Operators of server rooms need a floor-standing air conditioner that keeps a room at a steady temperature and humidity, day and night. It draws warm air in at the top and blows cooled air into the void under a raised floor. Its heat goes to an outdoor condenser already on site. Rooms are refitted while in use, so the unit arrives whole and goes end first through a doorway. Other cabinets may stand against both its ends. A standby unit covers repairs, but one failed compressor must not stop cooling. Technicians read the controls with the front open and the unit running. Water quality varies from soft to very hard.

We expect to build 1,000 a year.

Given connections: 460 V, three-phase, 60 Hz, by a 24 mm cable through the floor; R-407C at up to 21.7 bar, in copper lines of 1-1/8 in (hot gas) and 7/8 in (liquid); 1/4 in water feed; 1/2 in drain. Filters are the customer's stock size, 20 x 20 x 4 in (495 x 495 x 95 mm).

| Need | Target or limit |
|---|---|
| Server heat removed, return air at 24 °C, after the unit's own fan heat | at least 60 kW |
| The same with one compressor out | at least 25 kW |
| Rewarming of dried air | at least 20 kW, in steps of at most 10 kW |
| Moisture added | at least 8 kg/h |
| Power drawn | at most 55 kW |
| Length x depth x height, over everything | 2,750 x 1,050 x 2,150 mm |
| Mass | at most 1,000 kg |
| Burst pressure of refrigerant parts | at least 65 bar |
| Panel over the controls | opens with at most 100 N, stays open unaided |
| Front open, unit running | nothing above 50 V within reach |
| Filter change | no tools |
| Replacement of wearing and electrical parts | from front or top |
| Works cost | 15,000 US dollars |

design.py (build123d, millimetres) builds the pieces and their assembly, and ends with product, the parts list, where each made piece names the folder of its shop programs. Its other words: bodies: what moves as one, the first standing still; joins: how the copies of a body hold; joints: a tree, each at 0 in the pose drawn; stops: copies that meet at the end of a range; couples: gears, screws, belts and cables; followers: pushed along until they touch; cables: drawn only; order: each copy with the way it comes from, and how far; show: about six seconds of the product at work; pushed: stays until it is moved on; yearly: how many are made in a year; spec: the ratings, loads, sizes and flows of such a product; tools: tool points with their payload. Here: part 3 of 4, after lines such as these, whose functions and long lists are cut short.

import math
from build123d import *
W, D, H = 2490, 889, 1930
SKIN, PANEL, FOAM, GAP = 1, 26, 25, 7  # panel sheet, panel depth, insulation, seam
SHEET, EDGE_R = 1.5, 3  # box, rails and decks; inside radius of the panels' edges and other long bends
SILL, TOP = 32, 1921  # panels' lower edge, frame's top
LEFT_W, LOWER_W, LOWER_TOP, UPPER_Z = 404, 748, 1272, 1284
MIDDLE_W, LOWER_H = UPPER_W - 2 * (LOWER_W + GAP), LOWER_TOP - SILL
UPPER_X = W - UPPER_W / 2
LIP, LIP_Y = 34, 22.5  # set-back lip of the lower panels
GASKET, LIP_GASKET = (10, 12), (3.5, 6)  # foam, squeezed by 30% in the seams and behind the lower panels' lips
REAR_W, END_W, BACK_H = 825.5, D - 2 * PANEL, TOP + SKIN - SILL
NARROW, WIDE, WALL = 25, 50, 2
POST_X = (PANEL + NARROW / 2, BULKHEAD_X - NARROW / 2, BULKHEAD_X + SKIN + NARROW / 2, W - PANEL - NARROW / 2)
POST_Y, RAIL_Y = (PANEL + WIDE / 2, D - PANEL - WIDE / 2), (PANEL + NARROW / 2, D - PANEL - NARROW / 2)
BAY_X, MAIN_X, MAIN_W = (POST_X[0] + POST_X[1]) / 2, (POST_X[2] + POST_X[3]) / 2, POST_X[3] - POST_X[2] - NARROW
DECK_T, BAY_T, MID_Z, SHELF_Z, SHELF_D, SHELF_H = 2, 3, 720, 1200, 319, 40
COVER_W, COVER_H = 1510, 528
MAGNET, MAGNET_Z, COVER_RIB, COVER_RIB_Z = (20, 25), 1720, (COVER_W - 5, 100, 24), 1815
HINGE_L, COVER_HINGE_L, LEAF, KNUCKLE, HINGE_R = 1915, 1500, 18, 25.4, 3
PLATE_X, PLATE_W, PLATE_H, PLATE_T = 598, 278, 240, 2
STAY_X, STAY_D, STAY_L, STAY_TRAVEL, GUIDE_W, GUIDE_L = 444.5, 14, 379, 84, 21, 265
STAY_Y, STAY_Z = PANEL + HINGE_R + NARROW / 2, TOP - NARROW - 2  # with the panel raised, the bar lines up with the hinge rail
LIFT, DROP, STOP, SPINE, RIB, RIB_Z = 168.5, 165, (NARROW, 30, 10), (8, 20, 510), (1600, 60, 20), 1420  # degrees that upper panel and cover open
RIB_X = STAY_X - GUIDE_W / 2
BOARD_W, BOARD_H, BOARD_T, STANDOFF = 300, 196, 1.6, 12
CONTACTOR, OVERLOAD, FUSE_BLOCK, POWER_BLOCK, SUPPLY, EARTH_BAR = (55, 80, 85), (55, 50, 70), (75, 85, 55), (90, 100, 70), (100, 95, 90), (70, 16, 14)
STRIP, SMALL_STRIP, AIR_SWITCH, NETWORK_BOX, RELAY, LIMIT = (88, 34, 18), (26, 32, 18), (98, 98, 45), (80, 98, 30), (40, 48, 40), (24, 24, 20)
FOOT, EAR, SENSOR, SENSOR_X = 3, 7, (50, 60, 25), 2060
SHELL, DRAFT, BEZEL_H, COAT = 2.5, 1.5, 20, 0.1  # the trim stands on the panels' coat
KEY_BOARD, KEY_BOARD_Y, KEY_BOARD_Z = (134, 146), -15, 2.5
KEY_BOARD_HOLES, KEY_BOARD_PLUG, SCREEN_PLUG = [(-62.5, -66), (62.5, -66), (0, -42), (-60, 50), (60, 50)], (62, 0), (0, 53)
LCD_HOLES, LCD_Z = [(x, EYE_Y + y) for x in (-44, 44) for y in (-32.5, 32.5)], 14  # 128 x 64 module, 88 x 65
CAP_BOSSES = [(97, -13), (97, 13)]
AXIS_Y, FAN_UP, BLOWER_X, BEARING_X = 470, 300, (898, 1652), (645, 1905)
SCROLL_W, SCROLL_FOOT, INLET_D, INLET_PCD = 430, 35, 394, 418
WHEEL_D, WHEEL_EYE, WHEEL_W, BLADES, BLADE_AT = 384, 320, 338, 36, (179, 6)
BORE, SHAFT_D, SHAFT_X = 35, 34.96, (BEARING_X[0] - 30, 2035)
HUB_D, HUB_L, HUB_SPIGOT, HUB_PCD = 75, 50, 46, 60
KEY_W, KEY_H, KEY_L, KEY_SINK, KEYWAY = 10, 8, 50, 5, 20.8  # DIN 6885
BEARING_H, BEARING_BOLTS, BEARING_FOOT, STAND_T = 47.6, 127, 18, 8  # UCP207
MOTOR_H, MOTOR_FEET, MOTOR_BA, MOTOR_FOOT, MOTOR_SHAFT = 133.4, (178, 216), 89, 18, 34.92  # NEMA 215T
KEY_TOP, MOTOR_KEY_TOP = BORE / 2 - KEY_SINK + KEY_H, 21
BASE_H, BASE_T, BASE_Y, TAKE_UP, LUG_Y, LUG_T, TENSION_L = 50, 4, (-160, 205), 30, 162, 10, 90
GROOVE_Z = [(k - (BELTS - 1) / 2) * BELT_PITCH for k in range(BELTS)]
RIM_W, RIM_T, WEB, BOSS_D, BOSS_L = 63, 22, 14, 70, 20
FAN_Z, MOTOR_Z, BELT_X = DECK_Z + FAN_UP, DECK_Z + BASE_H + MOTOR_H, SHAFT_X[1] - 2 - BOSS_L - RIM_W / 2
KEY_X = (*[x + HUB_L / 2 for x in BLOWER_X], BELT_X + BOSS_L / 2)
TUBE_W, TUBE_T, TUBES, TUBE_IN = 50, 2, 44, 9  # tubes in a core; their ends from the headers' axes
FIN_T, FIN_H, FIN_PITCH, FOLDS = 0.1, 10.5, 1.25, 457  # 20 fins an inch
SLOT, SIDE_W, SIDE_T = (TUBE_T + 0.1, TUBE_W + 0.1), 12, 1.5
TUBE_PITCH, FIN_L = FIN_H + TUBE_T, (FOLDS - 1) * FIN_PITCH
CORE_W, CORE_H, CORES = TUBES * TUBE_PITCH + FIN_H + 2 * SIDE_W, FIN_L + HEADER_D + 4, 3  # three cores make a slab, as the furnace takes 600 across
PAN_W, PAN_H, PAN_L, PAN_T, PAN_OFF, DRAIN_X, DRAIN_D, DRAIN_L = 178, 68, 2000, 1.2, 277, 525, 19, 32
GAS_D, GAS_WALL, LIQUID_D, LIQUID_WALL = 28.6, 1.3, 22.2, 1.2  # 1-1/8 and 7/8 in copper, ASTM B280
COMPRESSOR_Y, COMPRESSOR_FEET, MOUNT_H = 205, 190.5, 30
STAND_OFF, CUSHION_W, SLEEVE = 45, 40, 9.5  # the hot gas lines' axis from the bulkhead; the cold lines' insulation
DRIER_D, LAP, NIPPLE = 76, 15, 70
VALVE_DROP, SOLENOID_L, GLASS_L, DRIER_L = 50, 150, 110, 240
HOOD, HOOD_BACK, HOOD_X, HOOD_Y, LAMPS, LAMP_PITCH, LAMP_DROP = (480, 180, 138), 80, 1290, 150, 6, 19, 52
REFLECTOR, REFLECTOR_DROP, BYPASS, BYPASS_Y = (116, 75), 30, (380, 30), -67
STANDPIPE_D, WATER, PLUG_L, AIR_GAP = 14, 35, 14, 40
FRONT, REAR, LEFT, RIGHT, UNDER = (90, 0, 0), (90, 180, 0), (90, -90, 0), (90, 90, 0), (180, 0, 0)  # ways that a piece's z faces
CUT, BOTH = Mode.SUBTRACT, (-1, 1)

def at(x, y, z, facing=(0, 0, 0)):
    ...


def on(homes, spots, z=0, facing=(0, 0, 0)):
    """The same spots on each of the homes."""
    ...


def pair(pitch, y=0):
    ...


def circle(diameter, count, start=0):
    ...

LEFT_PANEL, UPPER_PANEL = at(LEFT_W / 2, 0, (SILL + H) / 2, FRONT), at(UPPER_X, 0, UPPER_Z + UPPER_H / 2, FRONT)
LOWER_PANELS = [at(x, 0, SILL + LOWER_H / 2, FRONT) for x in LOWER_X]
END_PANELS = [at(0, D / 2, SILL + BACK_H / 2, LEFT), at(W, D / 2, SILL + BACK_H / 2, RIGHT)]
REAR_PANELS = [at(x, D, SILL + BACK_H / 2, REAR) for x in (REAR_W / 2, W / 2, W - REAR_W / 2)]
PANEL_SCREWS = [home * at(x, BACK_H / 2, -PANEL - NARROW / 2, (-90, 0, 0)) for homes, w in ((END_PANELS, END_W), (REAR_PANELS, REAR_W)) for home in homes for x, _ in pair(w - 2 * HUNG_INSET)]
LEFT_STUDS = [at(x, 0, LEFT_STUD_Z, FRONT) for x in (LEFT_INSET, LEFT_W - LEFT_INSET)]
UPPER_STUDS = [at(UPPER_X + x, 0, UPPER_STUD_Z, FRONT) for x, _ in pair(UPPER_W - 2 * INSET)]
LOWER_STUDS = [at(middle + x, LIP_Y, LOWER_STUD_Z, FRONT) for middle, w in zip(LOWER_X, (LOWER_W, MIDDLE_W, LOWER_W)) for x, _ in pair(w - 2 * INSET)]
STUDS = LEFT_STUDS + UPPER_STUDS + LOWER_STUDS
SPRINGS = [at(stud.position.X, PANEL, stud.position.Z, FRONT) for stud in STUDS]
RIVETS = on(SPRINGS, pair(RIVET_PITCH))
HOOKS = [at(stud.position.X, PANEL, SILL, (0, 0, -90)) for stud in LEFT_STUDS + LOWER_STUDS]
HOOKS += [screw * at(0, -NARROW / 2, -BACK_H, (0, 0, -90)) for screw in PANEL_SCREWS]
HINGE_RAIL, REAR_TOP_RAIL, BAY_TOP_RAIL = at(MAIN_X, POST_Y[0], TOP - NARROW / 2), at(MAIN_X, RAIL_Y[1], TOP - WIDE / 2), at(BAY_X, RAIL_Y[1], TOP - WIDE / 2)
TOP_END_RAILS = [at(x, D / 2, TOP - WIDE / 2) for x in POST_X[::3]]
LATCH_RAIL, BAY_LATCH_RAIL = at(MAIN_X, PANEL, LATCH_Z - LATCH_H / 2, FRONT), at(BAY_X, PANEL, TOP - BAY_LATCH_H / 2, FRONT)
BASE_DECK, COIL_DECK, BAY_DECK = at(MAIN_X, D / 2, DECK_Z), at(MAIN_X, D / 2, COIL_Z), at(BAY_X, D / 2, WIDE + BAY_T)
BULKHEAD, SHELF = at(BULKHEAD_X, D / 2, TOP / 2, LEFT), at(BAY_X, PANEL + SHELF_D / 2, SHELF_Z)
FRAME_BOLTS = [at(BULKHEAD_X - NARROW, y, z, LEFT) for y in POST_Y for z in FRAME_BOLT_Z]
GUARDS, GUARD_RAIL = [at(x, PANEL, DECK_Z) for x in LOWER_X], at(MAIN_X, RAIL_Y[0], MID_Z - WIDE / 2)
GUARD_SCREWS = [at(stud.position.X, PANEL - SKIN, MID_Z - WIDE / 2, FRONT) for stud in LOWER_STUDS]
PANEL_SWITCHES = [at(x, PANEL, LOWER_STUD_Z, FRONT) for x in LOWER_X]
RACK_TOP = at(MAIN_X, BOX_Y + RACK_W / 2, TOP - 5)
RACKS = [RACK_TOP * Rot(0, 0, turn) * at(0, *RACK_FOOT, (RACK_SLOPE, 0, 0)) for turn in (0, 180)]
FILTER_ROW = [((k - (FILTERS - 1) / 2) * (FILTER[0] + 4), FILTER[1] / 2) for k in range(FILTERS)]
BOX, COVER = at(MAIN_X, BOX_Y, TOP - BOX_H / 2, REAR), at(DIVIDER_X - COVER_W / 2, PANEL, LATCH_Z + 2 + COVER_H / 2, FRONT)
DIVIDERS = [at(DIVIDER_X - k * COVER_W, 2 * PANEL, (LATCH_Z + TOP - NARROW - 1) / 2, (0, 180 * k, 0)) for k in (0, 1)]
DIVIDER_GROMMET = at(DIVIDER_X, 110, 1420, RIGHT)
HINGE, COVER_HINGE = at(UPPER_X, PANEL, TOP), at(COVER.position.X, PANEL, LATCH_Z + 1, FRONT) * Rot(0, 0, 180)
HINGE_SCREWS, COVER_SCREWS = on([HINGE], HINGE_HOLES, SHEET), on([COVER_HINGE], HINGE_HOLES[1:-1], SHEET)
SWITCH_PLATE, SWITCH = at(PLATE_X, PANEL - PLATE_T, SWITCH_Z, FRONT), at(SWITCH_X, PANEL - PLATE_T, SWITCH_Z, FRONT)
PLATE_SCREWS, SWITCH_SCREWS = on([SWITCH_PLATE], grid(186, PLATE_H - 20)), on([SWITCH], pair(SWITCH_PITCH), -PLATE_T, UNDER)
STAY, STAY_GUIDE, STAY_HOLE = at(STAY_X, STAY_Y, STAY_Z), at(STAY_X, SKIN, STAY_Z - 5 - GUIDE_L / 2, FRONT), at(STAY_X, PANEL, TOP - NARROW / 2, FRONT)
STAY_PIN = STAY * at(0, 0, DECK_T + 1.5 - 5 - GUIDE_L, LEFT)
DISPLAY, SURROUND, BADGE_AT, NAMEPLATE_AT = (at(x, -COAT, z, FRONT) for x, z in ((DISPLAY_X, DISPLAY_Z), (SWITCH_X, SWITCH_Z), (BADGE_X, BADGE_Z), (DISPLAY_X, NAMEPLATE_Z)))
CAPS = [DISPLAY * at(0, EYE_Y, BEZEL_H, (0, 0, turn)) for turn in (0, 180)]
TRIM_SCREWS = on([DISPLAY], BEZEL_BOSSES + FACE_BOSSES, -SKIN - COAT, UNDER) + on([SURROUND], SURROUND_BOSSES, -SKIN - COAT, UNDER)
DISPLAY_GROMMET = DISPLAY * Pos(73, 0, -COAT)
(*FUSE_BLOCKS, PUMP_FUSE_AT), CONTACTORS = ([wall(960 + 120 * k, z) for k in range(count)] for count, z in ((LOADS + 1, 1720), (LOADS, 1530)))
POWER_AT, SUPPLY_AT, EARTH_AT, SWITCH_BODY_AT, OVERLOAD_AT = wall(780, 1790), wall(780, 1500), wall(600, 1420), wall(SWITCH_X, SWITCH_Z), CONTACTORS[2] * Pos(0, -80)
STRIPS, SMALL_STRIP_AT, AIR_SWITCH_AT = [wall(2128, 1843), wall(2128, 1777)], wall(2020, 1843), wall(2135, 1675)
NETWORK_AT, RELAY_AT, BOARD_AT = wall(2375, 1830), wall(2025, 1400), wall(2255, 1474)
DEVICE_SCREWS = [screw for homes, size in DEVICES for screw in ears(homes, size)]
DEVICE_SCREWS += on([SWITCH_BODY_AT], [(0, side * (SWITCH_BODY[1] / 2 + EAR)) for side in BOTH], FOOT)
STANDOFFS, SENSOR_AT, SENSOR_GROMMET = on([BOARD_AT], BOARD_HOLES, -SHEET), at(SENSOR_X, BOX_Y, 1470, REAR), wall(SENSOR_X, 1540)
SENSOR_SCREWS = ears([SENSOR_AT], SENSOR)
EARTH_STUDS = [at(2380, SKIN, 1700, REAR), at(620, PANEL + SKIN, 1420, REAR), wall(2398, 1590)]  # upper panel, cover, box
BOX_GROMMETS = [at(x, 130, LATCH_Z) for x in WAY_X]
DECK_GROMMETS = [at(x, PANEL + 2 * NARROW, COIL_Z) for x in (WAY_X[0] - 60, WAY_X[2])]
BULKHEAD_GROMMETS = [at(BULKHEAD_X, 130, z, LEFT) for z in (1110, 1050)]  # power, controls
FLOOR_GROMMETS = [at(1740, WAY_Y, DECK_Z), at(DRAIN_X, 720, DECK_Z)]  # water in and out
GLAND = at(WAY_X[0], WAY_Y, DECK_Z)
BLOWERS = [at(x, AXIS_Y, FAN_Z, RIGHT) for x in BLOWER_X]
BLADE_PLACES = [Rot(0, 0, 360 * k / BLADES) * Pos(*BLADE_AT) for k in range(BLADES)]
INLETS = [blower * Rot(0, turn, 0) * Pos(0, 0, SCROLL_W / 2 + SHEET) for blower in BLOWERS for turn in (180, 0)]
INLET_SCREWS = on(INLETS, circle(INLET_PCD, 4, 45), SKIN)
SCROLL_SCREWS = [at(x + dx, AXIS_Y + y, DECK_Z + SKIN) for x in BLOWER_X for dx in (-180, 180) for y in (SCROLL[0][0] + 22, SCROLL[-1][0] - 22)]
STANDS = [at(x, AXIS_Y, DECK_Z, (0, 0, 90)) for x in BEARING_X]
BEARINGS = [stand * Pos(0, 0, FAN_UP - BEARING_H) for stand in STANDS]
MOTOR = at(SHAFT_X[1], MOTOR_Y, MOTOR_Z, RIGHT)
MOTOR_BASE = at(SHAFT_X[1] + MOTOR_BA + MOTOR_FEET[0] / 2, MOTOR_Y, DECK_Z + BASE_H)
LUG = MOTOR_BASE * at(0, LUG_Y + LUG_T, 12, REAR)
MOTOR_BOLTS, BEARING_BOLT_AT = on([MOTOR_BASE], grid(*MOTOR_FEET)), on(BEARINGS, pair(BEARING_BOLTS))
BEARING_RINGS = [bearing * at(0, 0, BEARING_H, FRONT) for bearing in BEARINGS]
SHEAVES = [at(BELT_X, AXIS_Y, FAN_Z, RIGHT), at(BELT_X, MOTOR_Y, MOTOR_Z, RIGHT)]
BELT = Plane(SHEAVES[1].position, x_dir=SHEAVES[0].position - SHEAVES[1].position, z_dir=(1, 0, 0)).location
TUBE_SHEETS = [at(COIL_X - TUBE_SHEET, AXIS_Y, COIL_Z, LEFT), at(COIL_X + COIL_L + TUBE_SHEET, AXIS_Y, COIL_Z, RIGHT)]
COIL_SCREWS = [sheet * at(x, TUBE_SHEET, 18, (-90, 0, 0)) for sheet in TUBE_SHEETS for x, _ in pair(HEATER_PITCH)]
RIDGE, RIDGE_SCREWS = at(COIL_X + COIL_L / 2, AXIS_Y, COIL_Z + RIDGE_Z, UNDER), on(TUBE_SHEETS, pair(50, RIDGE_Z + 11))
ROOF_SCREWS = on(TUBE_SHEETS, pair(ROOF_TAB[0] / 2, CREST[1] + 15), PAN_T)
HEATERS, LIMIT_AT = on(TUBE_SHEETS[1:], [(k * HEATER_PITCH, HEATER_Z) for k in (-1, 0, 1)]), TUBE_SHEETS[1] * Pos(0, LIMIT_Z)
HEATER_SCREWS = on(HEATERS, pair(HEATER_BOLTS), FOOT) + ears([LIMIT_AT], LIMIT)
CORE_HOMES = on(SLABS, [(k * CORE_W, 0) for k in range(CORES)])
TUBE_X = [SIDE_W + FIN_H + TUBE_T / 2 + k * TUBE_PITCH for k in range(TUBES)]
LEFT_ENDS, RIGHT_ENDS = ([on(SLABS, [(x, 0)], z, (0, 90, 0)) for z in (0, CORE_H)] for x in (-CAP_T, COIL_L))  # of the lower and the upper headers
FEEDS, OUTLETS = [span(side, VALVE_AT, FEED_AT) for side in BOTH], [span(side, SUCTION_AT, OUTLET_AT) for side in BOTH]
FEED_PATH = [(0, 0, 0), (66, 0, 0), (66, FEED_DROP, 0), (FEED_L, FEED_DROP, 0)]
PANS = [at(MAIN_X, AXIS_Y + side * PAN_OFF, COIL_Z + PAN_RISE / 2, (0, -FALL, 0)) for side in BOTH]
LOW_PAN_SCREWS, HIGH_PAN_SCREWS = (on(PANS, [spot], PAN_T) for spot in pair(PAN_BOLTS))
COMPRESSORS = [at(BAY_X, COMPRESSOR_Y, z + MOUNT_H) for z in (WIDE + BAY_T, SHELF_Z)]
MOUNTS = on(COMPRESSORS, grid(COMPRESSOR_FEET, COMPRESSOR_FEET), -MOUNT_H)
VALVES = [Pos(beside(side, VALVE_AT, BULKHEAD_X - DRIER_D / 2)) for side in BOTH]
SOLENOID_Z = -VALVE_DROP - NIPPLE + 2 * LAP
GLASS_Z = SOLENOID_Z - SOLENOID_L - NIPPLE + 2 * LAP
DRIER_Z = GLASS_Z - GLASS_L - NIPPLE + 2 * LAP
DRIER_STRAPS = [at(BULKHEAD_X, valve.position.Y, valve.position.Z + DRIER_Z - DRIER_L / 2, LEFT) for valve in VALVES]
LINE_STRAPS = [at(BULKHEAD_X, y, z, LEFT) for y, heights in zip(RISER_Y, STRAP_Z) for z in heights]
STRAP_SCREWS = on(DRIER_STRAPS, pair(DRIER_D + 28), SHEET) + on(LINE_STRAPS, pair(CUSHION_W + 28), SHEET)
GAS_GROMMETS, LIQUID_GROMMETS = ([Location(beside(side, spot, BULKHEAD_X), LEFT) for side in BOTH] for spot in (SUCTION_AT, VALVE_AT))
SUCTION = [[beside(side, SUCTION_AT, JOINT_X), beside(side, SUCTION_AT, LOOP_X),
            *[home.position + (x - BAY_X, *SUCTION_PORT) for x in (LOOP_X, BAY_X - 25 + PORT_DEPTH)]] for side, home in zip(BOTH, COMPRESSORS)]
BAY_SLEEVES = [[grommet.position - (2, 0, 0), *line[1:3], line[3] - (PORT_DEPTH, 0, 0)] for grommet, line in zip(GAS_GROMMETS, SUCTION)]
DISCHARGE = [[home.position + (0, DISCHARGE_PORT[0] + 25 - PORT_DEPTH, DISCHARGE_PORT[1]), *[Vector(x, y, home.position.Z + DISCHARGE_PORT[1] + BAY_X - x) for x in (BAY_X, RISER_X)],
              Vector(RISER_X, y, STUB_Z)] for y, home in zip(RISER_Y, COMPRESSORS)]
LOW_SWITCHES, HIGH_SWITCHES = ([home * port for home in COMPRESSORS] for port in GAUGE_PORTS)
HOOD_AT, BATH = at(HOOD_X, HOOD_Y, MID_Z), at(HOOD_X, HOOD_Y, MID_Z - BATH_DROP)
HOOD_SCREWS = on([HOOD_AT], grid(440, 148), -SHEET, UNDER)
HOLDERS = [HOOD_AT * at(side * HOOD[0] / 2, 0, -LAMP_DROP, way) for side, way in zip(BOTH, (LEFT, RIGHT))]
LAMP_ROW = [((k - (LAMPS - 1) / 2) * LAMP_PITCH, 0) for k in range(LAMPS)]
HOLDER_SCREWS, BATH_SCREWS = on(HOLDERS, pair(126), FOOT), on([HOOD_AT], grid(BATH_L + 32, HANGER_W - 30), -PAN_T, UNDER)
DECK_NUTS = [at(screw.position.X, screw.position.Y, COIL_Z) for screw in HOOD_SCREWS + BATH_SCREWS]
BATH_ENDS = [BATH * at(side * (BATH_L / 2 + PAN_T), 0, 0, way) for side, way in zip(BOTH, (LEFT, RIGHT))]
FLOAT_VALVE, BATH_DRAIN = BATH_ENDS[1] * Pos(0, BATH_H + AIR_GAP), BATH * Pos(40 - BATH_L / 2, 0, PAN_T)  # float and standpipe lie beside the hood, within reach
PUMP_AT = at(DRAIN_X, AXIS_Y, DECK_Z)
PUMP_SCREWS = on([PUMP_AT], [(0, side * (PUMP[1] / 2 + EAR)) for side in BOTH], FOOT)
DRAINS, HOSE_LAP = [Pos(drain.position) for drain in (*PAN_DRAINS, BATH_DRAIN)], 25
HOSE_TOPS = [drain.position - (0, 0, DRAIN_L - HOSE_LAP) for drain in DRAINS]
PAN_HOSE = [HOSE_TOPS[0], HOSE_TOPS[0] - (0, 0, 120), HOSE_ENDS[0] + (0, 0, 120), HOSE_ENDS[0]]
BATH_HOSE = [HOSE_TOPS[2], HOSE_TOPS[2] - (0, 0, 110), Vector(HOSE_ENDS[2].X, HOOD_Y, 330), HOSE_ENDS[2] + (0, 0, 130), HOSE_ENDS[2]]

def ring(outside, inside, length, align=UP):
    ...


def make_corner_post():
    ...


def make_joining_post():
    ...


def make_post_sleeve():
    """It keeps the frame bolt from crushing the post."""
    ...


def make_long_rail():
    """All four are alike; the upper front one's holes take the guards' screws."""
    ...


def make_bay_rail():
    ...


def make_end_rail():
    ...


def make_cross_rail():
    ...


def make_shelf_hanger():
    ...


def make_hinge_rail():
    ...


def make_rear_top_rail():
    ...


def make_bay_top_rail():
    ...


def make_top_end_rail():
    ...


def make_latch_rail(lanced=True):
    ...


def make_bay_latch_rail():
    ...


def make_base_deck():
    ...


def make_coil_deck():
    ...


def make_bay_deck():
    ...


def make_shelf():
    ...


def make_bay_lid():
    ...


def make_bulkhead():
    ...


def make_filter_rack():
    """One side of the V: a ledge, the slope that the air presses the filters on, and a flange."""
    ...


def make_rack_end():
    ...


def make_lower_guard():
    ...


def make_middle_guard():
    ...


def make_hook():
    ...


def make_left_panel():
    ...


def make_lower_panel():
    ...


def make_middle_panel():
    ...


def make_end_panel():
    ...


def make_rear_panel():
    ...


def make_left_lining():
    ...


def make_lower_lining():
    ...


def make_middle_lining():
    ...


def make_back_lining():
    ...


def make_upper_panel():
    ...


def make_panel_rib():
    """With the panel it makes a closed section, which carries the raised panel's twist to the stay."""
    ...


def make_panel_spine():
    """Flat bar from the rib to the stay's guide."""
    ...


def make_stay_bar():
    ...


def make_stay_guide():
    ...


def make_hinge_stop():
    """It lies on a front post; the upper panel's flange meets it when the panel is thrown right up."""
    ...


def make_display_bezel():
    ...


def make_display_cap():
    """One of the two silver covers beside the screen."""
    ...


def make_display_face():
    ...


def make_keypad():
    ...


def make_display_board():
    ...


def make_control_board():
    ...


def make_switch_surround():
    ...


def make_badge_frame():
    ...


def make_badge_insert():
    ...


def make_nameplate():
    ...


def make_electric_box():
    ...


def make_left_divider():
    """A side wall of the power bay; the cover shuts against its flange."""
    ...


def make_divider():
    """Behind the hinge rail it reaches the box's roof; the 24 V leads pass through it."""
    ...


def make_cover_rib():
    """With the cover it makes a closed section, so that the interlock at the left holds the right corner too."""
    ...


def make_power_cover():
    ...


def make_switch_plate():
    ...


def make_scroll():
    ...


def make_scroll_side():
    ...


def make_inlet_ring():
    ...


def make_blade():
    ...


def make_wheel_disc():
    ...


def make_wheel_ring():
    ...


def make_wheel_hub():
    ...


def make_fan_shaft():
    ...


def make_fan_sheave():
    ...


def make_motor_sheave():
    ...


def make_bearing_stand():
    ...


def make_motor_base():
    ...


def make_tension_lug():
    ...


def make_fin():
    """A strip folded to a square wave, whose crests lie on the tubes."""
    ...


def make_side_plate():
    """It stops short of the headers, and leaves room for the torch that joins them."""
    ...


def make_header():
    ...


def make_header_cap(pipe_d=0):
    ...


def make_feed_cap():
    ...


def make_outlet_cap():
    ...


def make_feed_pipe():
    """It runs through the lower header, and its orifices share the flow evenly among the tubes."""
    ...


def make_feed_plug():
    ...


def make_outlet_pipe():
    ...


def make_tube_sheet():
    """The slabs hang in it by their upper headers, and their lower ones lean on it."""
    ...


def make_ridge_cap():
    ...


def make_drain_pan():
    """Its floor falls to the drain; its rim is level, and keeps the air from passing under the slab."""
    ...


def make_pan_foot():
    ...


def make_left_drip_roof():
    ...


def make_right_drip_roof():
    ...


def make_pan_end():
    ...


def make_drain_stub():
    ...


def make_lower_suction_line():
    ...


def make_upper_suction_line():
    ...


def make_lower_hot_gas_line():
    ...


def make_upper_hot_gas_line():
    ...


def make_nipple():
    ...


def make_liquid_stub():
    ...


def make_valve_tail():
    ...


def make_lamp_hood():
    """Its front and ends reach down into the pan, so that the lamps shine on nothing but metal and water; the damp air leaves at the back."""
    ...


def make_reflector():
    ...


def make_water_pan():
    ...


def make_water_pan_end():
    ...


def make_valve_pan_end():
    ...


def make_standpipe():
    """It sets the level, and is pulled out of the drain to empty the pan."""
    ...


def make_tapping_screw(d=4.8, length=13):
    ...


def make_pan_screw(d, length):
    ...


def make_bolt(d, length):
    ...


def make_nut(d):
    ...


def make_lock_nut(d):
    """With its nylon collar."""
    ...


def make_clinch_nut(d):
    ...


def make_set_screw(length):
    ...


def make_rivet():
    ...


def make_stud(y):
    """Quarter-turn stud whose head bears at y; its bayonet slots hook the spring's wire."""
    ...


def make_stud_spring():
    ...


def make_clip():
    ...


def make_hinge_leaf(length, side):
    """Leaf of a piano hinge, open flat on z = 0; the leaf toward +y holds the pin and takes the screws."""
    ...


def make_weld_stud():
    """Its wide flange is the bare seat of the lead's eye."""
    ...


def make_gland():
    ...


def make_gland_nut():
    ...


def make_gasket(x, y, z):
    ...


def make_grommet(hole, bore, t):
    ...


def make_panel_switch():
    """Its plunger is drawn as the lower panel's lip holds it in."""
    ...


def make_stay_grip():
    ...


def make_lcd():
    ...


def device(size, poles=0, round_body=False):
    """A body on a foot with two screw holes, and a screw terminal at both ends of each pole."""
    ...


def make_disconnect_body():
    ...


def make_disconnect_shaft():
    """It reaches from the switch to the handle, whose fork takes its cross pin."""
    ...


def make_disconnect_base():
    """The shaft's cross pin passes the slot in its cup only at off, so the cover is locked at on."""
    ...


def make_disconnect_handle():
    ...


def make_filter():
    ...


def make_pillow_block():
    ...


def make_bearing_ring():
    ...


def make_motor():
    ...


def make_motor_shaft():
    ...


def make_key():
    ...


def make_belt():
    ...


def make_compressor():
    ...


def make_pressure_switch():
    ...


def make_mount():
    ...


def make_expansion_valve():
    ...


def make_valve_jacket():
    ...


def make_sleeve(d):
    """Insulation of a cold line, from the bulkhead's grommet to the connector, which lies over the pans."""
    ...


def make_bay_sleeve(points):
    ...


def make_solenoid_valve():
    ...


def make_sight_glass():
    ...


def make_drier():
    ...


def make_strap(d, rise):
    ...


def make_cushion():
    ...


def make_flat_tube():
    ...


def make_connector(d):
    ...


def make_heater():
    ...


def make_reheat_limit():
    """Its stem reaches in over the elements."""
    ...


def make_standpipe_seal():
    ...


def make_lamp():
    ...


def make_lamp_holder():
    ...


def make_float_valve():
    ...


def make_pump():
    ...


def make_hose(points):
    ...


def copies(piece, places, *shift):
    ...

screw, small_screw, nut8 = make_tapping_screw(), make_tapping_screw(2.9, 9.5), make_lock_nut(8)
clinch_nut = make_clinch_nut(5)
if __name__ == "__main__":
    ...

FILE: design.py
    assembly = Compound(children=[
        *copies(make_corner_post(), [at(x, y, TOP / 2) for x in POST_X[::3] for y in POST_Y]),  # Corner post
        *copies(make_joining_post(), [at(x, y, TOP / 2) for x in POST_X[1:3] for y in POST_Y]),  # Joining post
        *copies(make_post_sleeve(), [bolt * Pos(0, 0, z) for z in (0, -NARROW - SKIN) for bolt in FRAME_BOLTS]),  # Post sleeve
        *copies(make_long_rail(), [at(MAIN_X, y, z - WIDE / 2) for z in (WIDE, MID_Z) for y in RAIL_Y]),  # Long rail

        *copies(make_bay_rail(), [at(BAY_X, y, WIDE / 2) for y in RAIL_Y]),  # Bay rail

        *copies(make_end_rail(), [at(x, D / 2, z - WIDE / 2) for z, xs in ((WIDE, POST_X), (MID_Z, POST_X[2:]), (TOP, POST_X[1:3])) for x in xs]),  # End rail
        *copies(make_cross_rail(), [at(x, D / 2, WIDE / 2) for x in (*BEARING_X, MOTOR_BASE.position.X)] + [at(sheet.position.X, D / 2, MID_Z - WIDE / 2) for sheet in TUBE_SHEETS]),  # Cross rail
        *copies(make_top_end_rail(), TOP_END_RAILS),  # Top end rail
        *copies(make_shelf_hanger(), [at(x, PANEL + SHELF_D - WIDE / 2, (TOP - WIDE + SHELF_Z - SHELF_H) / 2) for x in POST_X[:2]]),  # Shelf hanger
        HINGE_RAIL * make_hinge_rail(),  # Hinge rail-1
        REAR_TOP_RAIL * make_rear_top_rail(),  # Rear top rail-1
        BAY_TOP_RAIL * make_bay_top_rail(),  # Bay top rail-1
        LATCH_RAIL * make_latch_rail(),  # Latch rail-1
        BAY_LATCH_RAIL * make_bay_latch_rail(),  # Bay latch rail-1
        BASE_DECK * make_base_deck(),  # Base deck-1
        COIL_DECK * make_coil_deck(),  # Coil deck-1
        BAY_DECK * make_bay_deck(),  # Bay deck-1
        SHELF * make_shelf(),  # Shelf-1
        at(BAY_X, (D + WIDE - NARROW) / 2, TOP) * make_bay_lid(),  # Bay lid-1
        BULKHEAD * make_bulkhead(),  # Bulkhead-1
        *copies(make_filter_rack(), RACKS),  # Filter rack
        *copies(make_rack_end(), [RACK_TOP * at(side * MAIN_W / 2, 0, 0, way) for side, way in zip(BOTH, (LEFT, RIGHT))]),  # Rack end
        *copies(make_filter(), on(RACKS, FILTER_ROW)),  # Filter
        *copies(make_hook(), HOOKS),  # Hook
        *copies(make_lower_guard(), GUARDS[::2]),  # Lower guard
        GUARDS[1] * make_middle_guard(),  # Middle guard-1
        *copies(screw, GUARD_SCREWS),  # Guard screw
        *copies(make_panel_switch(), PANEL_SWITCHES),  # Panel switch
        *copies(make_bolt(8, 65), FRAME_BOLTS),  # Frame bolt
        *copies(nut8, FRAME_BOLTS, (0, 0, -2 * NARROW - SKIN), UNDER),  # Frame nut

        LEFT_PANEL * make_left_panel(),  # Left panel-1
        LEFT_PANEL * make_left_lining(),  # Left lining-1
        *copies(make_lower_panel(), LOWER_PANELS[::2]),  # Lower panel
        *copies(make_lower_lining(), LOWER_PANELS[::2]),  # Lower lining
        LOWER_PANELS[1] * make_middle_panel(),  # Middle panel-1
        LOWER_PANELS[1] * make_middle_lining(),  # Middle lining-1
        *copies(make_end_panel(), END_PANELS),  # End panel
        *copies(make_rear_panel(), REAR_PANELS),  # Rear panel
        *copies(make_back_lining(), END_PANELS + REAR_PANELS),  # Back lining
        *copies(make_gasket(*GASKET, LOWER_H - 10), [at(UPPER_X + x, PANEL - GASKET[1] / 2, SILL + LOWER_H / 2) for x, _ in pair(MIDDLE_W + GASKET[0])]),  # Front gasket
        *copies(make_gasket(*GASKET, BACK_H - 10), [at(W / 2 + x, D - PANEL + GASKET[1] / 2, SILL + BACK_H / 2) for x, _ in pair(REAR_W + GASKET[0])]),  # Rear gasket
        at(MAIN_X, PANEL - LIP_GASKET[0] / 2, LOWER_TOP + LIP - 4) * make_gasket(MAIN_W, *LIP_GASKET),  # Lip gasket-1
        *copies(screw, PANEL_SCREWS),  # Panel screw
        *copies(make_stud(0), LEFT_STUDS + UPPER_STUDS),  # Long stud
        *copies(make_stud(LIP_Y), LOWER_STUDS),  # Short stud
        *copies(make_clip(), STUDS, (0, 0, -SKIN - 1.32)),  # Stud clip
        *copies(make_stud_spring(), SPRINGS),  # Stud spring
        *copies(make_rivet(), RIVETS),  # Rivet
        BADGE_AT * make_badge_frame(),  # Badge frame-1
        BADGE_AT * Pos(0, 0, 2) * make_badge_insert(),  # Badge insert-1

        UPPER_PANEL * make_upper_panel(),  # Upper panel-1
        at(RIB_X + RIB[0] / 2, SKIN + RIB[2], RIB_Z, REAR) * make_panel_rib(),  # Panel rib-1
        at(RIB_X, SKIN, STAY_Z - 5) * make_panel_spine(),  # Panel spine-1
        HINGE * make_hinge_leaf(HINGE_L, 1),  # Top hinge fixed leaf-1
        HINGE * make_hinge_leaf(HINGE_L, -1),  # Top hinge moving leaf-1
        *copies(screw, HINGE_SCREWS + COVER_SCREWS),  # Hinge screw
        *copies(make_hinge_stop(), [at(x, PANEL + WIDE - STOP[1] / 2, TOP) for x in POST_X[2:]]),  # Hinge stop
        STAY * make_stay_bar(),  # Stay bar-1
        STAY * at(0, 30, -STAY_L, REAR) * make_stay_grip(),  # Stay grip-1
        STAY_PIN * ring(3, 1.8, 20, Align.CENTER),  # Stay pin-1
        STAY_GUIDE * make_stay_guide(),  # Stay guide-1
        SURROUND * make_switch_surround(),  # Switch surround-1
        NAMEPLATE_AT * make_nameplate(),  # Nameplate-1
        DISPLAY * make_display_bezel(),  # Display bezel-1
        *copies(make_display_cap(), CAPS),  # Display cap
        DISPLAY * make_display_face(),  # Display face-1
        DISPLAY * Pos(0, 0, KEY_BOARD_Z + BOARD_T) * make_keypad(),  # Keypad-1
        DISPLAY * Pos(0, 0, KEY_BOARD_Z) * make_display_board(),  # Display board-1
        DISPLAY * Pos(0, 0, LCD_Z) * make_lcd(),  # Screen-1
        DISPLAY_GROMMET * make_grommet(8, 5, SKIN),  # Display grommet-1
        *copies(small_screw, TRIM_SCREWS),  # Trim screw
        *copies(small_screw, on(CAPS, CAP_BOSSES, -SHELL, UNDER)),  # Cap screw
        *copies(small_screw, on([DISPLAY], KEY_BOARD_HOLES, KEY_BOARD_Z, UNDER)),  # Display board screw
        *copies(make_tapping_screw(2.2, 6.5), on([DISPLAY], LCD_HOLES, LCD_Z - BOARD_T, UNDER)),  # Screen screw

        BOX * make_electric_box(),  # Electric box-1
        DIVIDERS[0] * make_divider(),  # Divider-1
        DIVIDERS[1] * make_left_divider(),  # Left divider-1
        COVER * make_power_cover(),  # Power cover-1
        at(COVER.position.X, PANEL + SKIN + COVER_RIB[2], COVER_RIB_Z, REAR) * make_cover_rib(),  # Cover rib-1
        COVER_HINGE * make_hinge_leaf(COVER_HINGE_L, 1),  # Cover hinge fixed leaf-1
        COVER_HINGE * make_hinge_leaf(COVER_HINGE_L, -1),  # Cover hinge moving leaf-1
        SWITCH_PLATE * make_switch_plate(),  # Switch plate-1
        *copies(make_pan_screw(4, 8), PLATE_SCREWS),  # Plate screw
        *copies(make_clinch_nut(4), PLATE_SCREWS, (0, 0, -PLATE_T - SKIN), UNDER),  # Plate nut
        SWITCH_BODY_AT * make_disconnect_body(),  # Disconnect body-1
        SWITCH * make_disconnect_shaft(),  # Disconnect shaft-1
        SWITCH * make_disconnect_base(),  # Disconnect base-1
        SWITCH * make_disconnect_handle(),  # Disconnect handle-1
        *copies(make_pan_screw(5, 10), SWITCH_SCREWS),  # Switch screw
        *copies(ring(MAGNET[0], 6, MAGNET[1]), [at(COVER.position.X + x, PANEL + SKIN, MAGNET_Z, REAR) for x, _ in pair(COVER_W - 24)]),  # Cover magnet
        *copies(make_weld_stud(), EARTH_STUDS),  # Earth stud
        *copies(make_lock_nut(6), EARTH_STUDS, (0, 0, 2)),  # Earth nut
        SENSOR_AT * device(SENSOR),  # Return air sensor-1
        *copies(screw, SENSOR_SCREWS),  # Sensor screw
        SENSOR_GROMMET * make_grommet(8, 5, SHEET),  # Sensor grommet-1

        PUMP_FUSE_AT * device(FUSE_BLOCK, 3),  # Pump fuse block-1
        *copies(device(FUSE_BLOCK, 3), FUSE_BLOCKS),  # Fuse block
        *copies(device(CONTACTOR, 3), CONTACTORS),  # Contactor
        POWER_AT * device(POWER_BLOCK, 3),  # Power block-1
        SUPPLY_AT * device(SUPPLY, 2),  # Power supply-1
        OVERLOAD_AT * device(OVERLOAD, 3),  # Overload relay-1
        EARTH_AT * device(EARTH_BAR),  # Earth bar-1
        *copies(device(STRIP, 8), STRIPS),  # Terminal strip
        SMALL_STRIP_AT * device(SMALL_STRIP, 2),  # Small terminal strip-1
        AIR_SWITCH_AT * device(AIR_SWITCH, round_body=True),  # Air switch-1
        NETWORK_AT * device(NETWORK_BOX),  # Network box-1
        RELAY_AT * device(RELAY, 3),  # Alarm relay-1
        *copies(screw, DEVICE_SCREWS),  # Device screw
        *copies(ring(4.2, 3, STANDOFF), STANDOFFS),  # Standoff
        BOARD_AT * Pos(0, 0, STANDOFF - SHEET) * make_control_board(),  # Control board-1
        *copies(make_pan_screw(3, 8), STANDOFFS, (0, 0, STANDOFF + BOARD_T)),  # Board screw
        *copies(make_grommet(40, 32, SHEET), BOX_GROMMETS + DECK_GROMMETS + [DIVIDER_GROMMET]),  # Cable grommet
        *copies(make_grommet(40, 32, DECK_T), FLOOR_GROMMETS),  # Floor grommet
        GLAND * make_gland(),  # Gland-1
        GLAND * at(0, 0, -DECK_T, UNDER) * make_gland_nut(),  # Gland nut-1
        *copies(make_grommet(40, GAS_D, SKIN), GAS_GROMMETS + BULKHEAD_GROMMETS),  # Wide grommet
        *copies(make_grommet(40, LIQUID_D, SKIN), LIQUID_GROMMETS),  # Narrow grommet

        *copies(make_scroll(), BLOWERS),  # Scroll
        *copies(make_scroll_side(), [blower * Pos(0, 0, side * (SCROLL_W + SHEET) / 2) for blower in BLOWERS for side in BOTH]),  # Scroll side
        *copies(make_inlet_ring(), INLETS),  # Inlet ring
        *copies(screw, INLET_SCREWS),  # Inlet screw
        *copies(screw, SCROLL_SCREWS),  # Scroll screw
        *copies(make_wheel_disc(), BLOWERS),  # Wheel disc
        *copies(make_wheel_ring(), [blower * Pos(0, 0, z) for blower in BLOWERS for z in (SHEET - WHEEL_W / 2, WHEEL_W / 2)]),  # Wheel ring
        *copies(make_blade(), [blower * place for blower in BLOWERS for place in BLADE_PLACES]),  # Blade
        *copies(make_wheel_hub(), BLOWERS),  # Wheel hub
        *copies(make_bolt(6, 12), on(BLOWERS, circle(HUB_PCD, 4, 45), -SHEET, UNDER)),  # Hub bolt
        at(SHAFT_X[0], AXIS_Y, FAN_Z) * make_fan_shaft(),  # Fan shaft-1

        *copies(make_key(), [at(x, AXIS_Y, FAN_Z + BORE / 2 - KEY_SINK) for x in KEY_X]),  # Key
        *copies(make_set_screw(16), [home * at(0, top + 16, z, (-90, 0, 0)) for home, top, z in zip(BLOWERS + SHEAVES, [KEY_TOP] * 3 + [MOTOR_KEY_TOP], [32] * 2 + [(RIM_W + BOSS_L) / 2] * 2)]),  # Set screw
        *copies(make_bearing_stand(), STANDS),  # Bearing stand
        *copies(make_pillow_block(), BEARINGS),  # Pillow block
        *copies(make_bearing_ring(), BEARING_RINGS),  # Bearing ring
        *copies(make_set_screw(8), BEARING_RINGS, (0, SHAFT_D / 2 + 8, 21), (-90, 0, 0)),  # Grub screw
        *copies(make_bolt(14, 50), BEARING_BOLT_AT, (0, 0, BEARING_FOOT + 2.5)),  # Bearing bolt
        *copies(ring(28, 15, 2.5), BEARING_BOLT_AT, (0, 0, BEARING_FOOT)),  # Bearing washer
        *copies(make_lock_nut(14), BEARING_BOLT_AT, (0, 0, -STAND_T), UNDER),  # Bearing nut
        SHEAVES[0] * make_fan_sheave(),  # Fan sheave-1
        SHEAVES[1] * make_motor_sheave(),  # Motor sheave-1
        *copies(make_belt(), [BELT * Pos(0, 0, z) for z in GROOVE_Z]),  # Belt
        MOTOR * make_motor(),  # Motor-1
        MOTOR * make_motor_shaft(),  # Motor shaft-1
        MOTOR_BASE * make_motor_base(),  # Motor base-1
        LUG * make_tension_lug(),  # Tension lug-1
        LUG * Pos(0, 0, MOTOR_FEET[1] / 2 + 22 + TENSION_L - LUG_Y - LUG_T) * make_bolt(10, TENSION_L),  # Tension screw-1
        LUG * make_nut(10),  # Lock nut-1
        *copies(make_bolt(10, 40), MOTOR_BOLTS, (0, 0, MOTOR_FOOT)),  # Motor bolt
        *copies(ring(20, 10.5, 2), MOTOR_BOLTS, (0, 0, -BASE_T), UNDER),  # Motor washer
        *copies(make_lock_nut(10), MOTOR_BOLTS, (0, 0, -BASE_T - 2), UNDER),  # Motor nut

        *copies(make_flat_tube(), on(CORE_HOMES, [(x, 0) for x in TUBE_X], TUBE_IN)),  # Flat tube
        *copies(make_fin(), on(CORE_HOMES, [(SIDE_W + FIN_H + k * TUBE_PITCH, -TUBE_W / 2) for k in range(TUBES + 1)], (CORE_H - FIN_L) / 2, (0, -90, 0))),  # Fin
        *copies(make_side_plate(), [core * at(x, 0, CORE_H / 2, (0, turn, 0)) for core in CORE_HOMES for x, turn in ((SIDE_W, 90), (CORE_W - SIDE_W, -90))]),  # Side plate
        *copies(make_header(), [core * at(0, 0, z, (0, 90, turn)) for core in CORE_HOMES for z, turn in ((0, 180), (CORE_H, 0))]),  # Header
        *copies(make_feed_cap(), LEFT_ENDS[0] + RIGHT_ENDS[0]),  # Feed cap
        *copies(make_outlet_cap(), LEFT_ENDS[1]),  # Outlet cap
        *copies(make_header_cap(), RIGHT_ENDS[1]),  # Header cap
        *copies(make_feed_pipe(), FEEDS),  # Feed pipe
        *copies(make_feed_plug(), FEEDS, FEED_PATH[-1], (0, 90, 0)),  # Feed plug
        *copies(make_outlet_pipe(), OUTLETS),  # Outlet pipe
        *copies(make_connector(LIQUID_D), FEEDS),  # Feed connector
        *copies(make_connector(GAS_D), OUTLETS),  # Outlet connector
        *copies(make_tube_sheet(), TUBE_SHEETS),  # Tube sheet
        RIDGE * make_ridge_cap(),  # Ridge cap-1
        *copies(screw, RIDGE_SCREWS),  # Ridge screw
        *copies(screw, COIL_SCREWS),  # Coil screw
        *copies(make_heater(), HEATERS),  # Reheat element
        LIMIT_AT * make_reheat_limit(),  # Reheat cut-out-1
        *copies(screw, HEATER_SCREWS),  # Heater screw
        *copies(make_drain_pan(), PANS),  # Drain pan
        *copies(make_pan_end(), on(PANS, pair(PAN_L - 56), PAN_T)),  # Pan end
        *copies(make_drain_stub(), DRAINS),  # Drain stub
        *copies(make_pan_foot(), HIGH_PAN_SCREWS, (0, 0, -PAN_T)),  # Pan foot
        *copies(screw, LOW_PAN_SCREWS),  # Pan screw
        *copies(make_tapping_screw(4.8, 32), HIGH_PAN_SCREWS),  # Long pan screw
        TUBE_SHEETS[0] * make_left_drip_roof(),  # Left drip roof-1
        TUBE_SHEETS[1] * make_right_drip_roof(),  # Right drip roof-1
        *copies(screw, ROOF_SCREWS),  # Roof screw

        *copies(make_compressor(), COMPRESSORS),  # Compressor
        *copies(make_pressure_switch(), HIGH_SWITCHES),  # High pressure switch
        *copies(make_pressure_switch(), LOW_SWITCHES),  # Low pressure switch
        *copies(make_mount(), MOUNTS),  # Compressor mount
        *copies(nut8, MOUNTS, (0, 0, -BAY_T), UNDER),  # Mount nut
        *copies(nut8, MOUNTS, (0, 0, MOUNT_H + 6)),  # Compressor nut
        Pos(SUCTION[0][0]) * make_lower_suction_line(),  # Lower suction line-1
        Pos(SUCTION[1][0]) * make_upper_suction_line(),  # Upper suction line-1
        Pos(DISCHARGE[0][0]) * make_lower_hot_gas_line(),  # Lower hot gas line-1
        Pos(DISCHARGE[1][0]) * make_upper_hot_gas_line(),  # Upper hot gas line-1
        *copies(make_valve_tail(), VALVES, (LAP, 0, 0), LEFT),  # Valve tail
        *copies(make_expansion_valve(), VALVES),  # Expansion valve
        *copies(make_nipple(), [valve * Pos(0, 0, z + NIPPLE - LAP) for valve in VALVES for z in (SOLENOID_Z, GLASS_Z, DRIER_Z)]),  # Nipple
        *copies(make_solenoid_valve(), VALVES, (0, 0, SOLENOID_Z)),  # Solenoid valve
        *copies(make_sight_glass(), VALVES, (0, 0, GLASS_Z)),  # Sight glass
        *copies(make_drier(), VALVES, (0, 0, DRIER_Z)),  # Drier
        *copies(make_liquid_stub(), VALVES, (0, 0, DRIER_Z - DRIER_L + LAP)),  # Liquid stub
        *copies(make_strap(DRIER_D, DRIER_D / 2), DRIER_STRAPS),  # Drier strap
        *copies(make_strap(CUSHION_W, STAND_OFF), LINE_STRAPS),  # Line strap
        *copies(make_cushion(), LINE_STRAPS),  # Line cushion
        *copies(make_pan_screw(5, 8), STRAP_SCREWS),  # Strap screw
        *copies(clinch_nut, STRAP_SCREWS, (0, 0, -SHEET - SKIN), UNDER),  # Strap nut
        Pos(BAY_SLEEVES[0][0]) * make_bay_sleeve(BAY_SLEEVES[0]),  # Lower line insulation-1
        Pos(BAY_SLEEVES[1][0]) * make_bay_sleeve(BAY_SLEEVES[1]),  # Upper line insulation-1
        *copies(make_sleeve(GAS_D), GAS_GROMMETS),  # Suction tape
        *copies(make_sleeve(LIQUID_D), LIQUID_GROMMETS),  # Tail tape
        *copies(make_valve_jacket(), VALVES),  # Valve tape

        HOOD_AT * make_lamp_hood(),  # Lamp hood-1
        HOOD_AT * Pos(0, 0, -REFLECTOR_DROP) * make_reflector(),  # Reflector-1
        *copies(make_lamp(), on([HOOD_AT * at(0, 0, -LAMP_DROP, RIGHT)], LAMP_ROW)),  # Quartz lamp
        *copies(make_lamp_holder(), HOLDERS),  # Lamp holder
        *copies(screw, HOLDER_SCREWS),  # Holder screw
        *copies(make_pan_screw(5, 6), HOOD_SCREWS),  # Hood screw
        *copies(clinch_nut, DECK_NUTS),  # Deck nut
        BATH * make_water_pan(),  # Water pan-1
        BATH_ENDS[0] * make_water_pan_end(),  # Water pan end-1
        BATH_ENDS[1] * make_valve_pan_end(),  # Valve pan end-1
        BATH_DRAIN * Pos(0, 0, WATER) * make_standpipe(),  # Standpipe-1
        BATH_DRAIN * make_standpipe_seal(),  # Standpipe seal-1
        FLOAT_VALVE * make_float_valve(),  # Float valve-1

        FLOAT_VALVE * make_nut(12),  # Valve nut-1
        *copies(make_pan_screw(5, 6), BATH_SCREWS),  # Water pan screw
        PUMP_AT * make_pump(),  # Condensate pump-1
        *copies(screw, PUMP_SCREWS),  # Pump screw
        *copies(make_hose(PAN_HOSE), [Location(top, (0, 0, turn)) for top, turn in zip(HOSE_TOPS, (0, 180))]),  # Pan hose
        Pos(HOSE_TOPS[2]) * make_hose(BATH_HOSE),  # Flush hose-1
        *copies(ring(DRAIN_D + 8, DRAIN_D + 6, 9), [Pos(top - (0, 0, 18)) for top in HOSE_TOPS]),  # Hose clip
    ])


# ---------------------------------------------------------------- Product

X, Y, Z = Vector(1, 0, 0), Vector(0, 1, 0), Vector(0, 0, 1)
GREY, BLACK, DARK, ZINC = "#76787c paint", "#26272a paint", "#3c3e42 plastic", "zinc steel"
S235, DC01, GALVANISED, STAINLESS = "mild steel S235", "steel DC01", "galvanised steel DX51D", "stainless steel 304"


def made(material, finish, names, **more):
    return {name: {"folder": name.lower().replace(" ", "_"), "material": material, "finish": finish, **more} for name in names.split(", ")}


def standard(size, names, **more):
    return {name: {"bought": size, **more} for name in names.split(", ")}


def unit(names, sold_as, material, finish, grams=None, **more):
    return standard(sold_as, names, material=material, finish=finish, **({"grams": grams} if grams else {}), **more)


def thread(d, pitch, home, start, end, male=False):
    return {"male": male, "d": d, "pitch": pitch, "from": (home * Pos(0, 0, start)).position, "to": (home * Pos(0, 0, end)).position}


def each(name, count, first=1):
    return [f"{name}-{k}" for k in range(first, first + count)]


def some(name, *numbers):
    return [f"{name}-{k}" for k in numbers]


def join(kind, names, *others):
    """Each of the names to each of the others."""
    return [[name, other, kind] for name in names for other in others]


def paired(kind, names, others):
    """The names in equal runs, each run to one of the others."""
    return [[name, others[k * len(others) // len(names)], kind] for k, name in enumerate(names)]


def put(names, way=Z, travel=60):
    return {"put": [names] if isinstance(names, str) else names, "from": way, "travel": travel}


def lead(names, *path):
    return {"put": [names] if isinstance(names, str) else names, "path": path}


def drive(name, places, first=1, travel=16):
    """Copies that go in along their own axes, one step for each way."""
    ways = {}
    for k, place in enumerate(places, first):
        ways.setdefault(tuple(round(c) for c in place.z_axis.direction), []).append(f"{name}-{k}")
    return [put(names, way, travel) for way, names in ways.items()]


def group(name, *steps):
    return {"group": name, "steps": list(steps)}


def hinge(name, place, axis, limits=None, on="frame", **more):
    return {"name": name, "type": "hinge", "on": on, "moves": name, "at": place, "axis": axis, **({"range": limits} if limits else {}), **more}


def cable(d, finish, *stops):
    """A stop is a point and a direction, then a body if it isn't the frame."""
    return {"d": d, "finish": finish, "through": [[body[0] if body else "frame", point, way] for point, way, *body in stops]}


def pole(home, size, k, end, poles=3):
    """Terminal k at the upper (1) or lower (-1) end of a device."""
    return (home * Pos(((k + 0.5) / poles - 0.5) * size[0], end * 0.35 * size[1], size[2] - 3)).position


def plug(spot):
    return (BOARD_AT * Pos(*spot, STANDOFF + 8)).position


PIECES = {
    **made(S235, BLACK, "Corner post, Joining post, Post sleeve, Long rail, Bay rail, End rail, Cross rail, Top end rail, Shelf hanger, Hinge rail, Rear top rail, Bay top rail, Bearing stand, Motor base, Hinge stop"),
    **made(S235, BLACK, "Tension lug", threads=[thread(10, 1.5, Location(), 0, -LUG_T)]),
    **made(DC01, BLACK, "Latch rail, Bay latch rail, Base deck, Coil deck, Bay deck, Shelf, Bay lid, Filter rack, Rack end, Lower guard, Middle guard, Hook, Electric box, Divider, Left divider, Power cover, Cover rib, Switch plate"),
    **made(DC01, GREY, "Left panel, Lower panel, Middle panel, End panel, Rear panel, Upper panel, Panel rib, Stay guide"),
    **made(S235, GREY, "Panel spine"),
    **made("foam", "#1e1e20 foam", "Left lining, Lower lining, Middle lining, Back lining"),
    **made(GALVANISED, ZINC, "Bulkhead, Scroll, Scroll side, Inlet ring, Wheel disc, Wheel ring, Blade, Tube sheet, Ridge cap"),
    **made("alloy steel 42CrMo4", ZINC, "Stay bar"),
    **made("steel C45", "steel", "Fan shaft"),
    **made("free-cutting steel 11SMnPb30", ZINC, "Wheel hub"),
    **made("cast iron", "blackened steel", "Fan sheave, Motor sheave"),
    **made("aluminium 3003 brazing sheet", "aluminium", "Fin, Header"),
    **made("aluminium 3003-H14", "aluminium", "Side plate"),
    **made("aluminium 5052-H32", "aluminium", "Header cap, Feed cap, Outlet cap, Feed plug"),
    **made("aluminium 6063-T6", "aluminium", "Feed pipe, Outlet pipe"),
    **made("copper", "copper", "Valve tail, Nipple, Liquid stub"),
    **made("copper", "copper", "Lower suction line, Upper suction line, Lower hot gas line, Upper hot gas line"),
    **made(STAINLESS, "stainless steel", "Drain pan, Pan end, Pan foot, Drain stub, Left drip roof, Right drip roof, Lamp hood, Reflector, Water pan, Water pan end, Valve pan end, Standpipe"),
    **made("ABS V0", "#808287 plastic", "Display bezel"),
    **made("ABS V0", "#5e6065 plastic", "Display face, Switch surround, Nameplate"),
    **made("ABS V0", "#d6d7da paint", "Display cap"),
    **made("ABS", "chrome", "Badge frame"),
    **made("ABS", DARK, "Badge insert"),
    **made("silicone", "#b4b6ba rubber", "Keypad"),
    **made("FR4", "green", "Control board, Display board"),

    **standard("TAPPING 4.8x13", "Panel screw, Sensor screw, Device screw, Inlet screw, Scroll screw, Ridge screw, Coil screw, Heater screw"),
    **standard("TAPPING 4.8x13", "Pan screw, Roof screw, Holder screw, Pump screw, Guard screw"), **standard("TAPPING 4.8x32", "Long pan screw"),

    **standard("ISO7045 M4x8", "Plate screw"), **standard("ISO7045 M5x6", "Hood screw, Water pan screw"), **standard("ISO7045 M5x8", "Strap screw"),
    **standard("CLINCH M4", "Plate nut"), **standard("CLINCH M5", "Strap nut, Deck nut"),
    **standard("TAPPING 4.8x13", "Hinge screw", finish="blackened steel"),
    **standard("TAPPING 2.9x9.5", "Trim screw, Cap screw, Display board screw"), **standard("TAPPING 2.2x6.5", "Screen screw"),
    **standard("ISO7045 M5x10", "Switch screw"), **standard("ISO7045 M3x8", "Board screw"), **standard("STANDOFF M3x12", "Standoff"),
    **standard("ISO4017 M6x12", "Hub bolt"), **standard("ISO4017 M8x65", "Frame bolt"), **standard("ISO4017 M10x40", "Motor bolt"),
    **standard("ISO4017 M10x90", "Tension screw"), **standard("ISO4017 M14x50", "Bearing bolt"), **standard("ISO7089 M14", "Bearing washer"),
    **standard("ISO7040 M6", "Earth nut"), **standard("ISO7040 M8", "Frame nut, Mount nut, Compressor nut"), **standard("ISO7040 M10", "Motor nut"), **standard("ISO7040 M14", "Bearing nut"),
    **standard("ISO4032 M10", "Lock nut"), **standard("ISO4032 M12", "Valve nut"), **standard("ISO7089 M10", "Motor washer"),
    **standard("ISO4026 M8x16", "Set screw"), **standard("ISO4026 M8x8", "Grub screw"), **standard("DIN6799 8", "Stud clip"), **standard("RIVET 3x3.5", "Rivet"),

    **unit("Long stud", "quarter-turn stud 9.5 x 38, hexagon socket 6", "steel", "blackened steel"),
    **unit("Short stud", "quarter-turn stud 9.5 x 15, hexagon socket 6", "steel", "blackened steel"),
    **unit("Stud spring", "S-spring for quarter-turn stud 9.5, wire 2", "spring steel", ZINC, flexible=True),
    **unit("Top hinge fixed leaf, Top hinge moving leaf", f"piano hinge 36 x 1.5 x {HINGE_L}", DC01, BLACK),
    **unit("Cover hinge fixed leaf, Cover hinge moving leaf", f"piano hinge 36 x 1.5 x {COVER_HINGE_L}", DC01, BLACK),
    **unit("Stay grip", "rubber end cap 14 x 30", "rubber EPDM", "#c0281e rubber"),
    **unit("Stay pin", "spring pin ISO 8752 3 x 20", "spring steel", "blackened steel"),
    **unit("Cover magnet", "deep pot magnet 20 x 25, 40 N", "steel", ZINC, 55),
    **unit("Earth stud", "earthing weld stud M6 x 12, flange 14", S235, "copper", threads=[thread(6, 1, Location(), 2, 12, True)]),
    **unit("Return air sensor", "temperature and humidity sensor 5 V 0.02 W", "ABS V0", "white plastic", 50),
    **unit("Sensor grommet", "rubber grommet 8 x 5 x 1.5", "rubber EPDM", "black rubber"),
    **unit("Panel switch", "snap-in plunger switch 24 V DC 5 A, hole 12, closed while pressed", "PA6-GF30 V0", "black plastic", 15),
    **unit("Pump fuse block", "fuse holder 3-pole 600 V with class J fuses 3 A, finger-safe", "PA6-GF30 V0", "grey plastic", 450),
    **unit("Gland", "brass cable gland M40 x 1.5, cable 19 to 28", "brass", "nickel", 215, threads=[thread(40, 1.5, Location(), 0, -9, True)]),
    **unit("Gland nut", "hex lock nut M40 x 1.5", "brass", "nickel", 19, threads=[thread(40, 1.5, Location(), 0, 5)]),
    **unit("Front gasket, Rear gasket", "self-adhesive foam tape 12 x 10", "foam", "#1e1e20 foam"),
    **unit("Lip gasket", "self-adhesive foam tape 6 x 3.5", "foam", "#1e1e20 foam"),
    **unit("Filter", "pleated air filter MERV 8, 20 x 20 x 4 in", "card", "white", 1000),
    **unit("Screen", "graphic LCD module 128 x 64, 5 V 0.4 W", "glass", "#1c2a66 plastic", 70),
    **unit("Display grommet", "rubber grommet 8 x 5", "rubber EPDM", "black rubber"),
    **unit("Cable grommet", "rubber grommet 40 x 32 x 1.5", "rubber EPDM", "black rubber"),
    **unit("Floor grommet", "rubber grommet 40 x 32 x 2", "rubber EPDM", "black rubber"),
    **unit("Wide grommet", "rubber grommet 40 x 28.6 x 1", "rubber EPDM", "black rubber"),
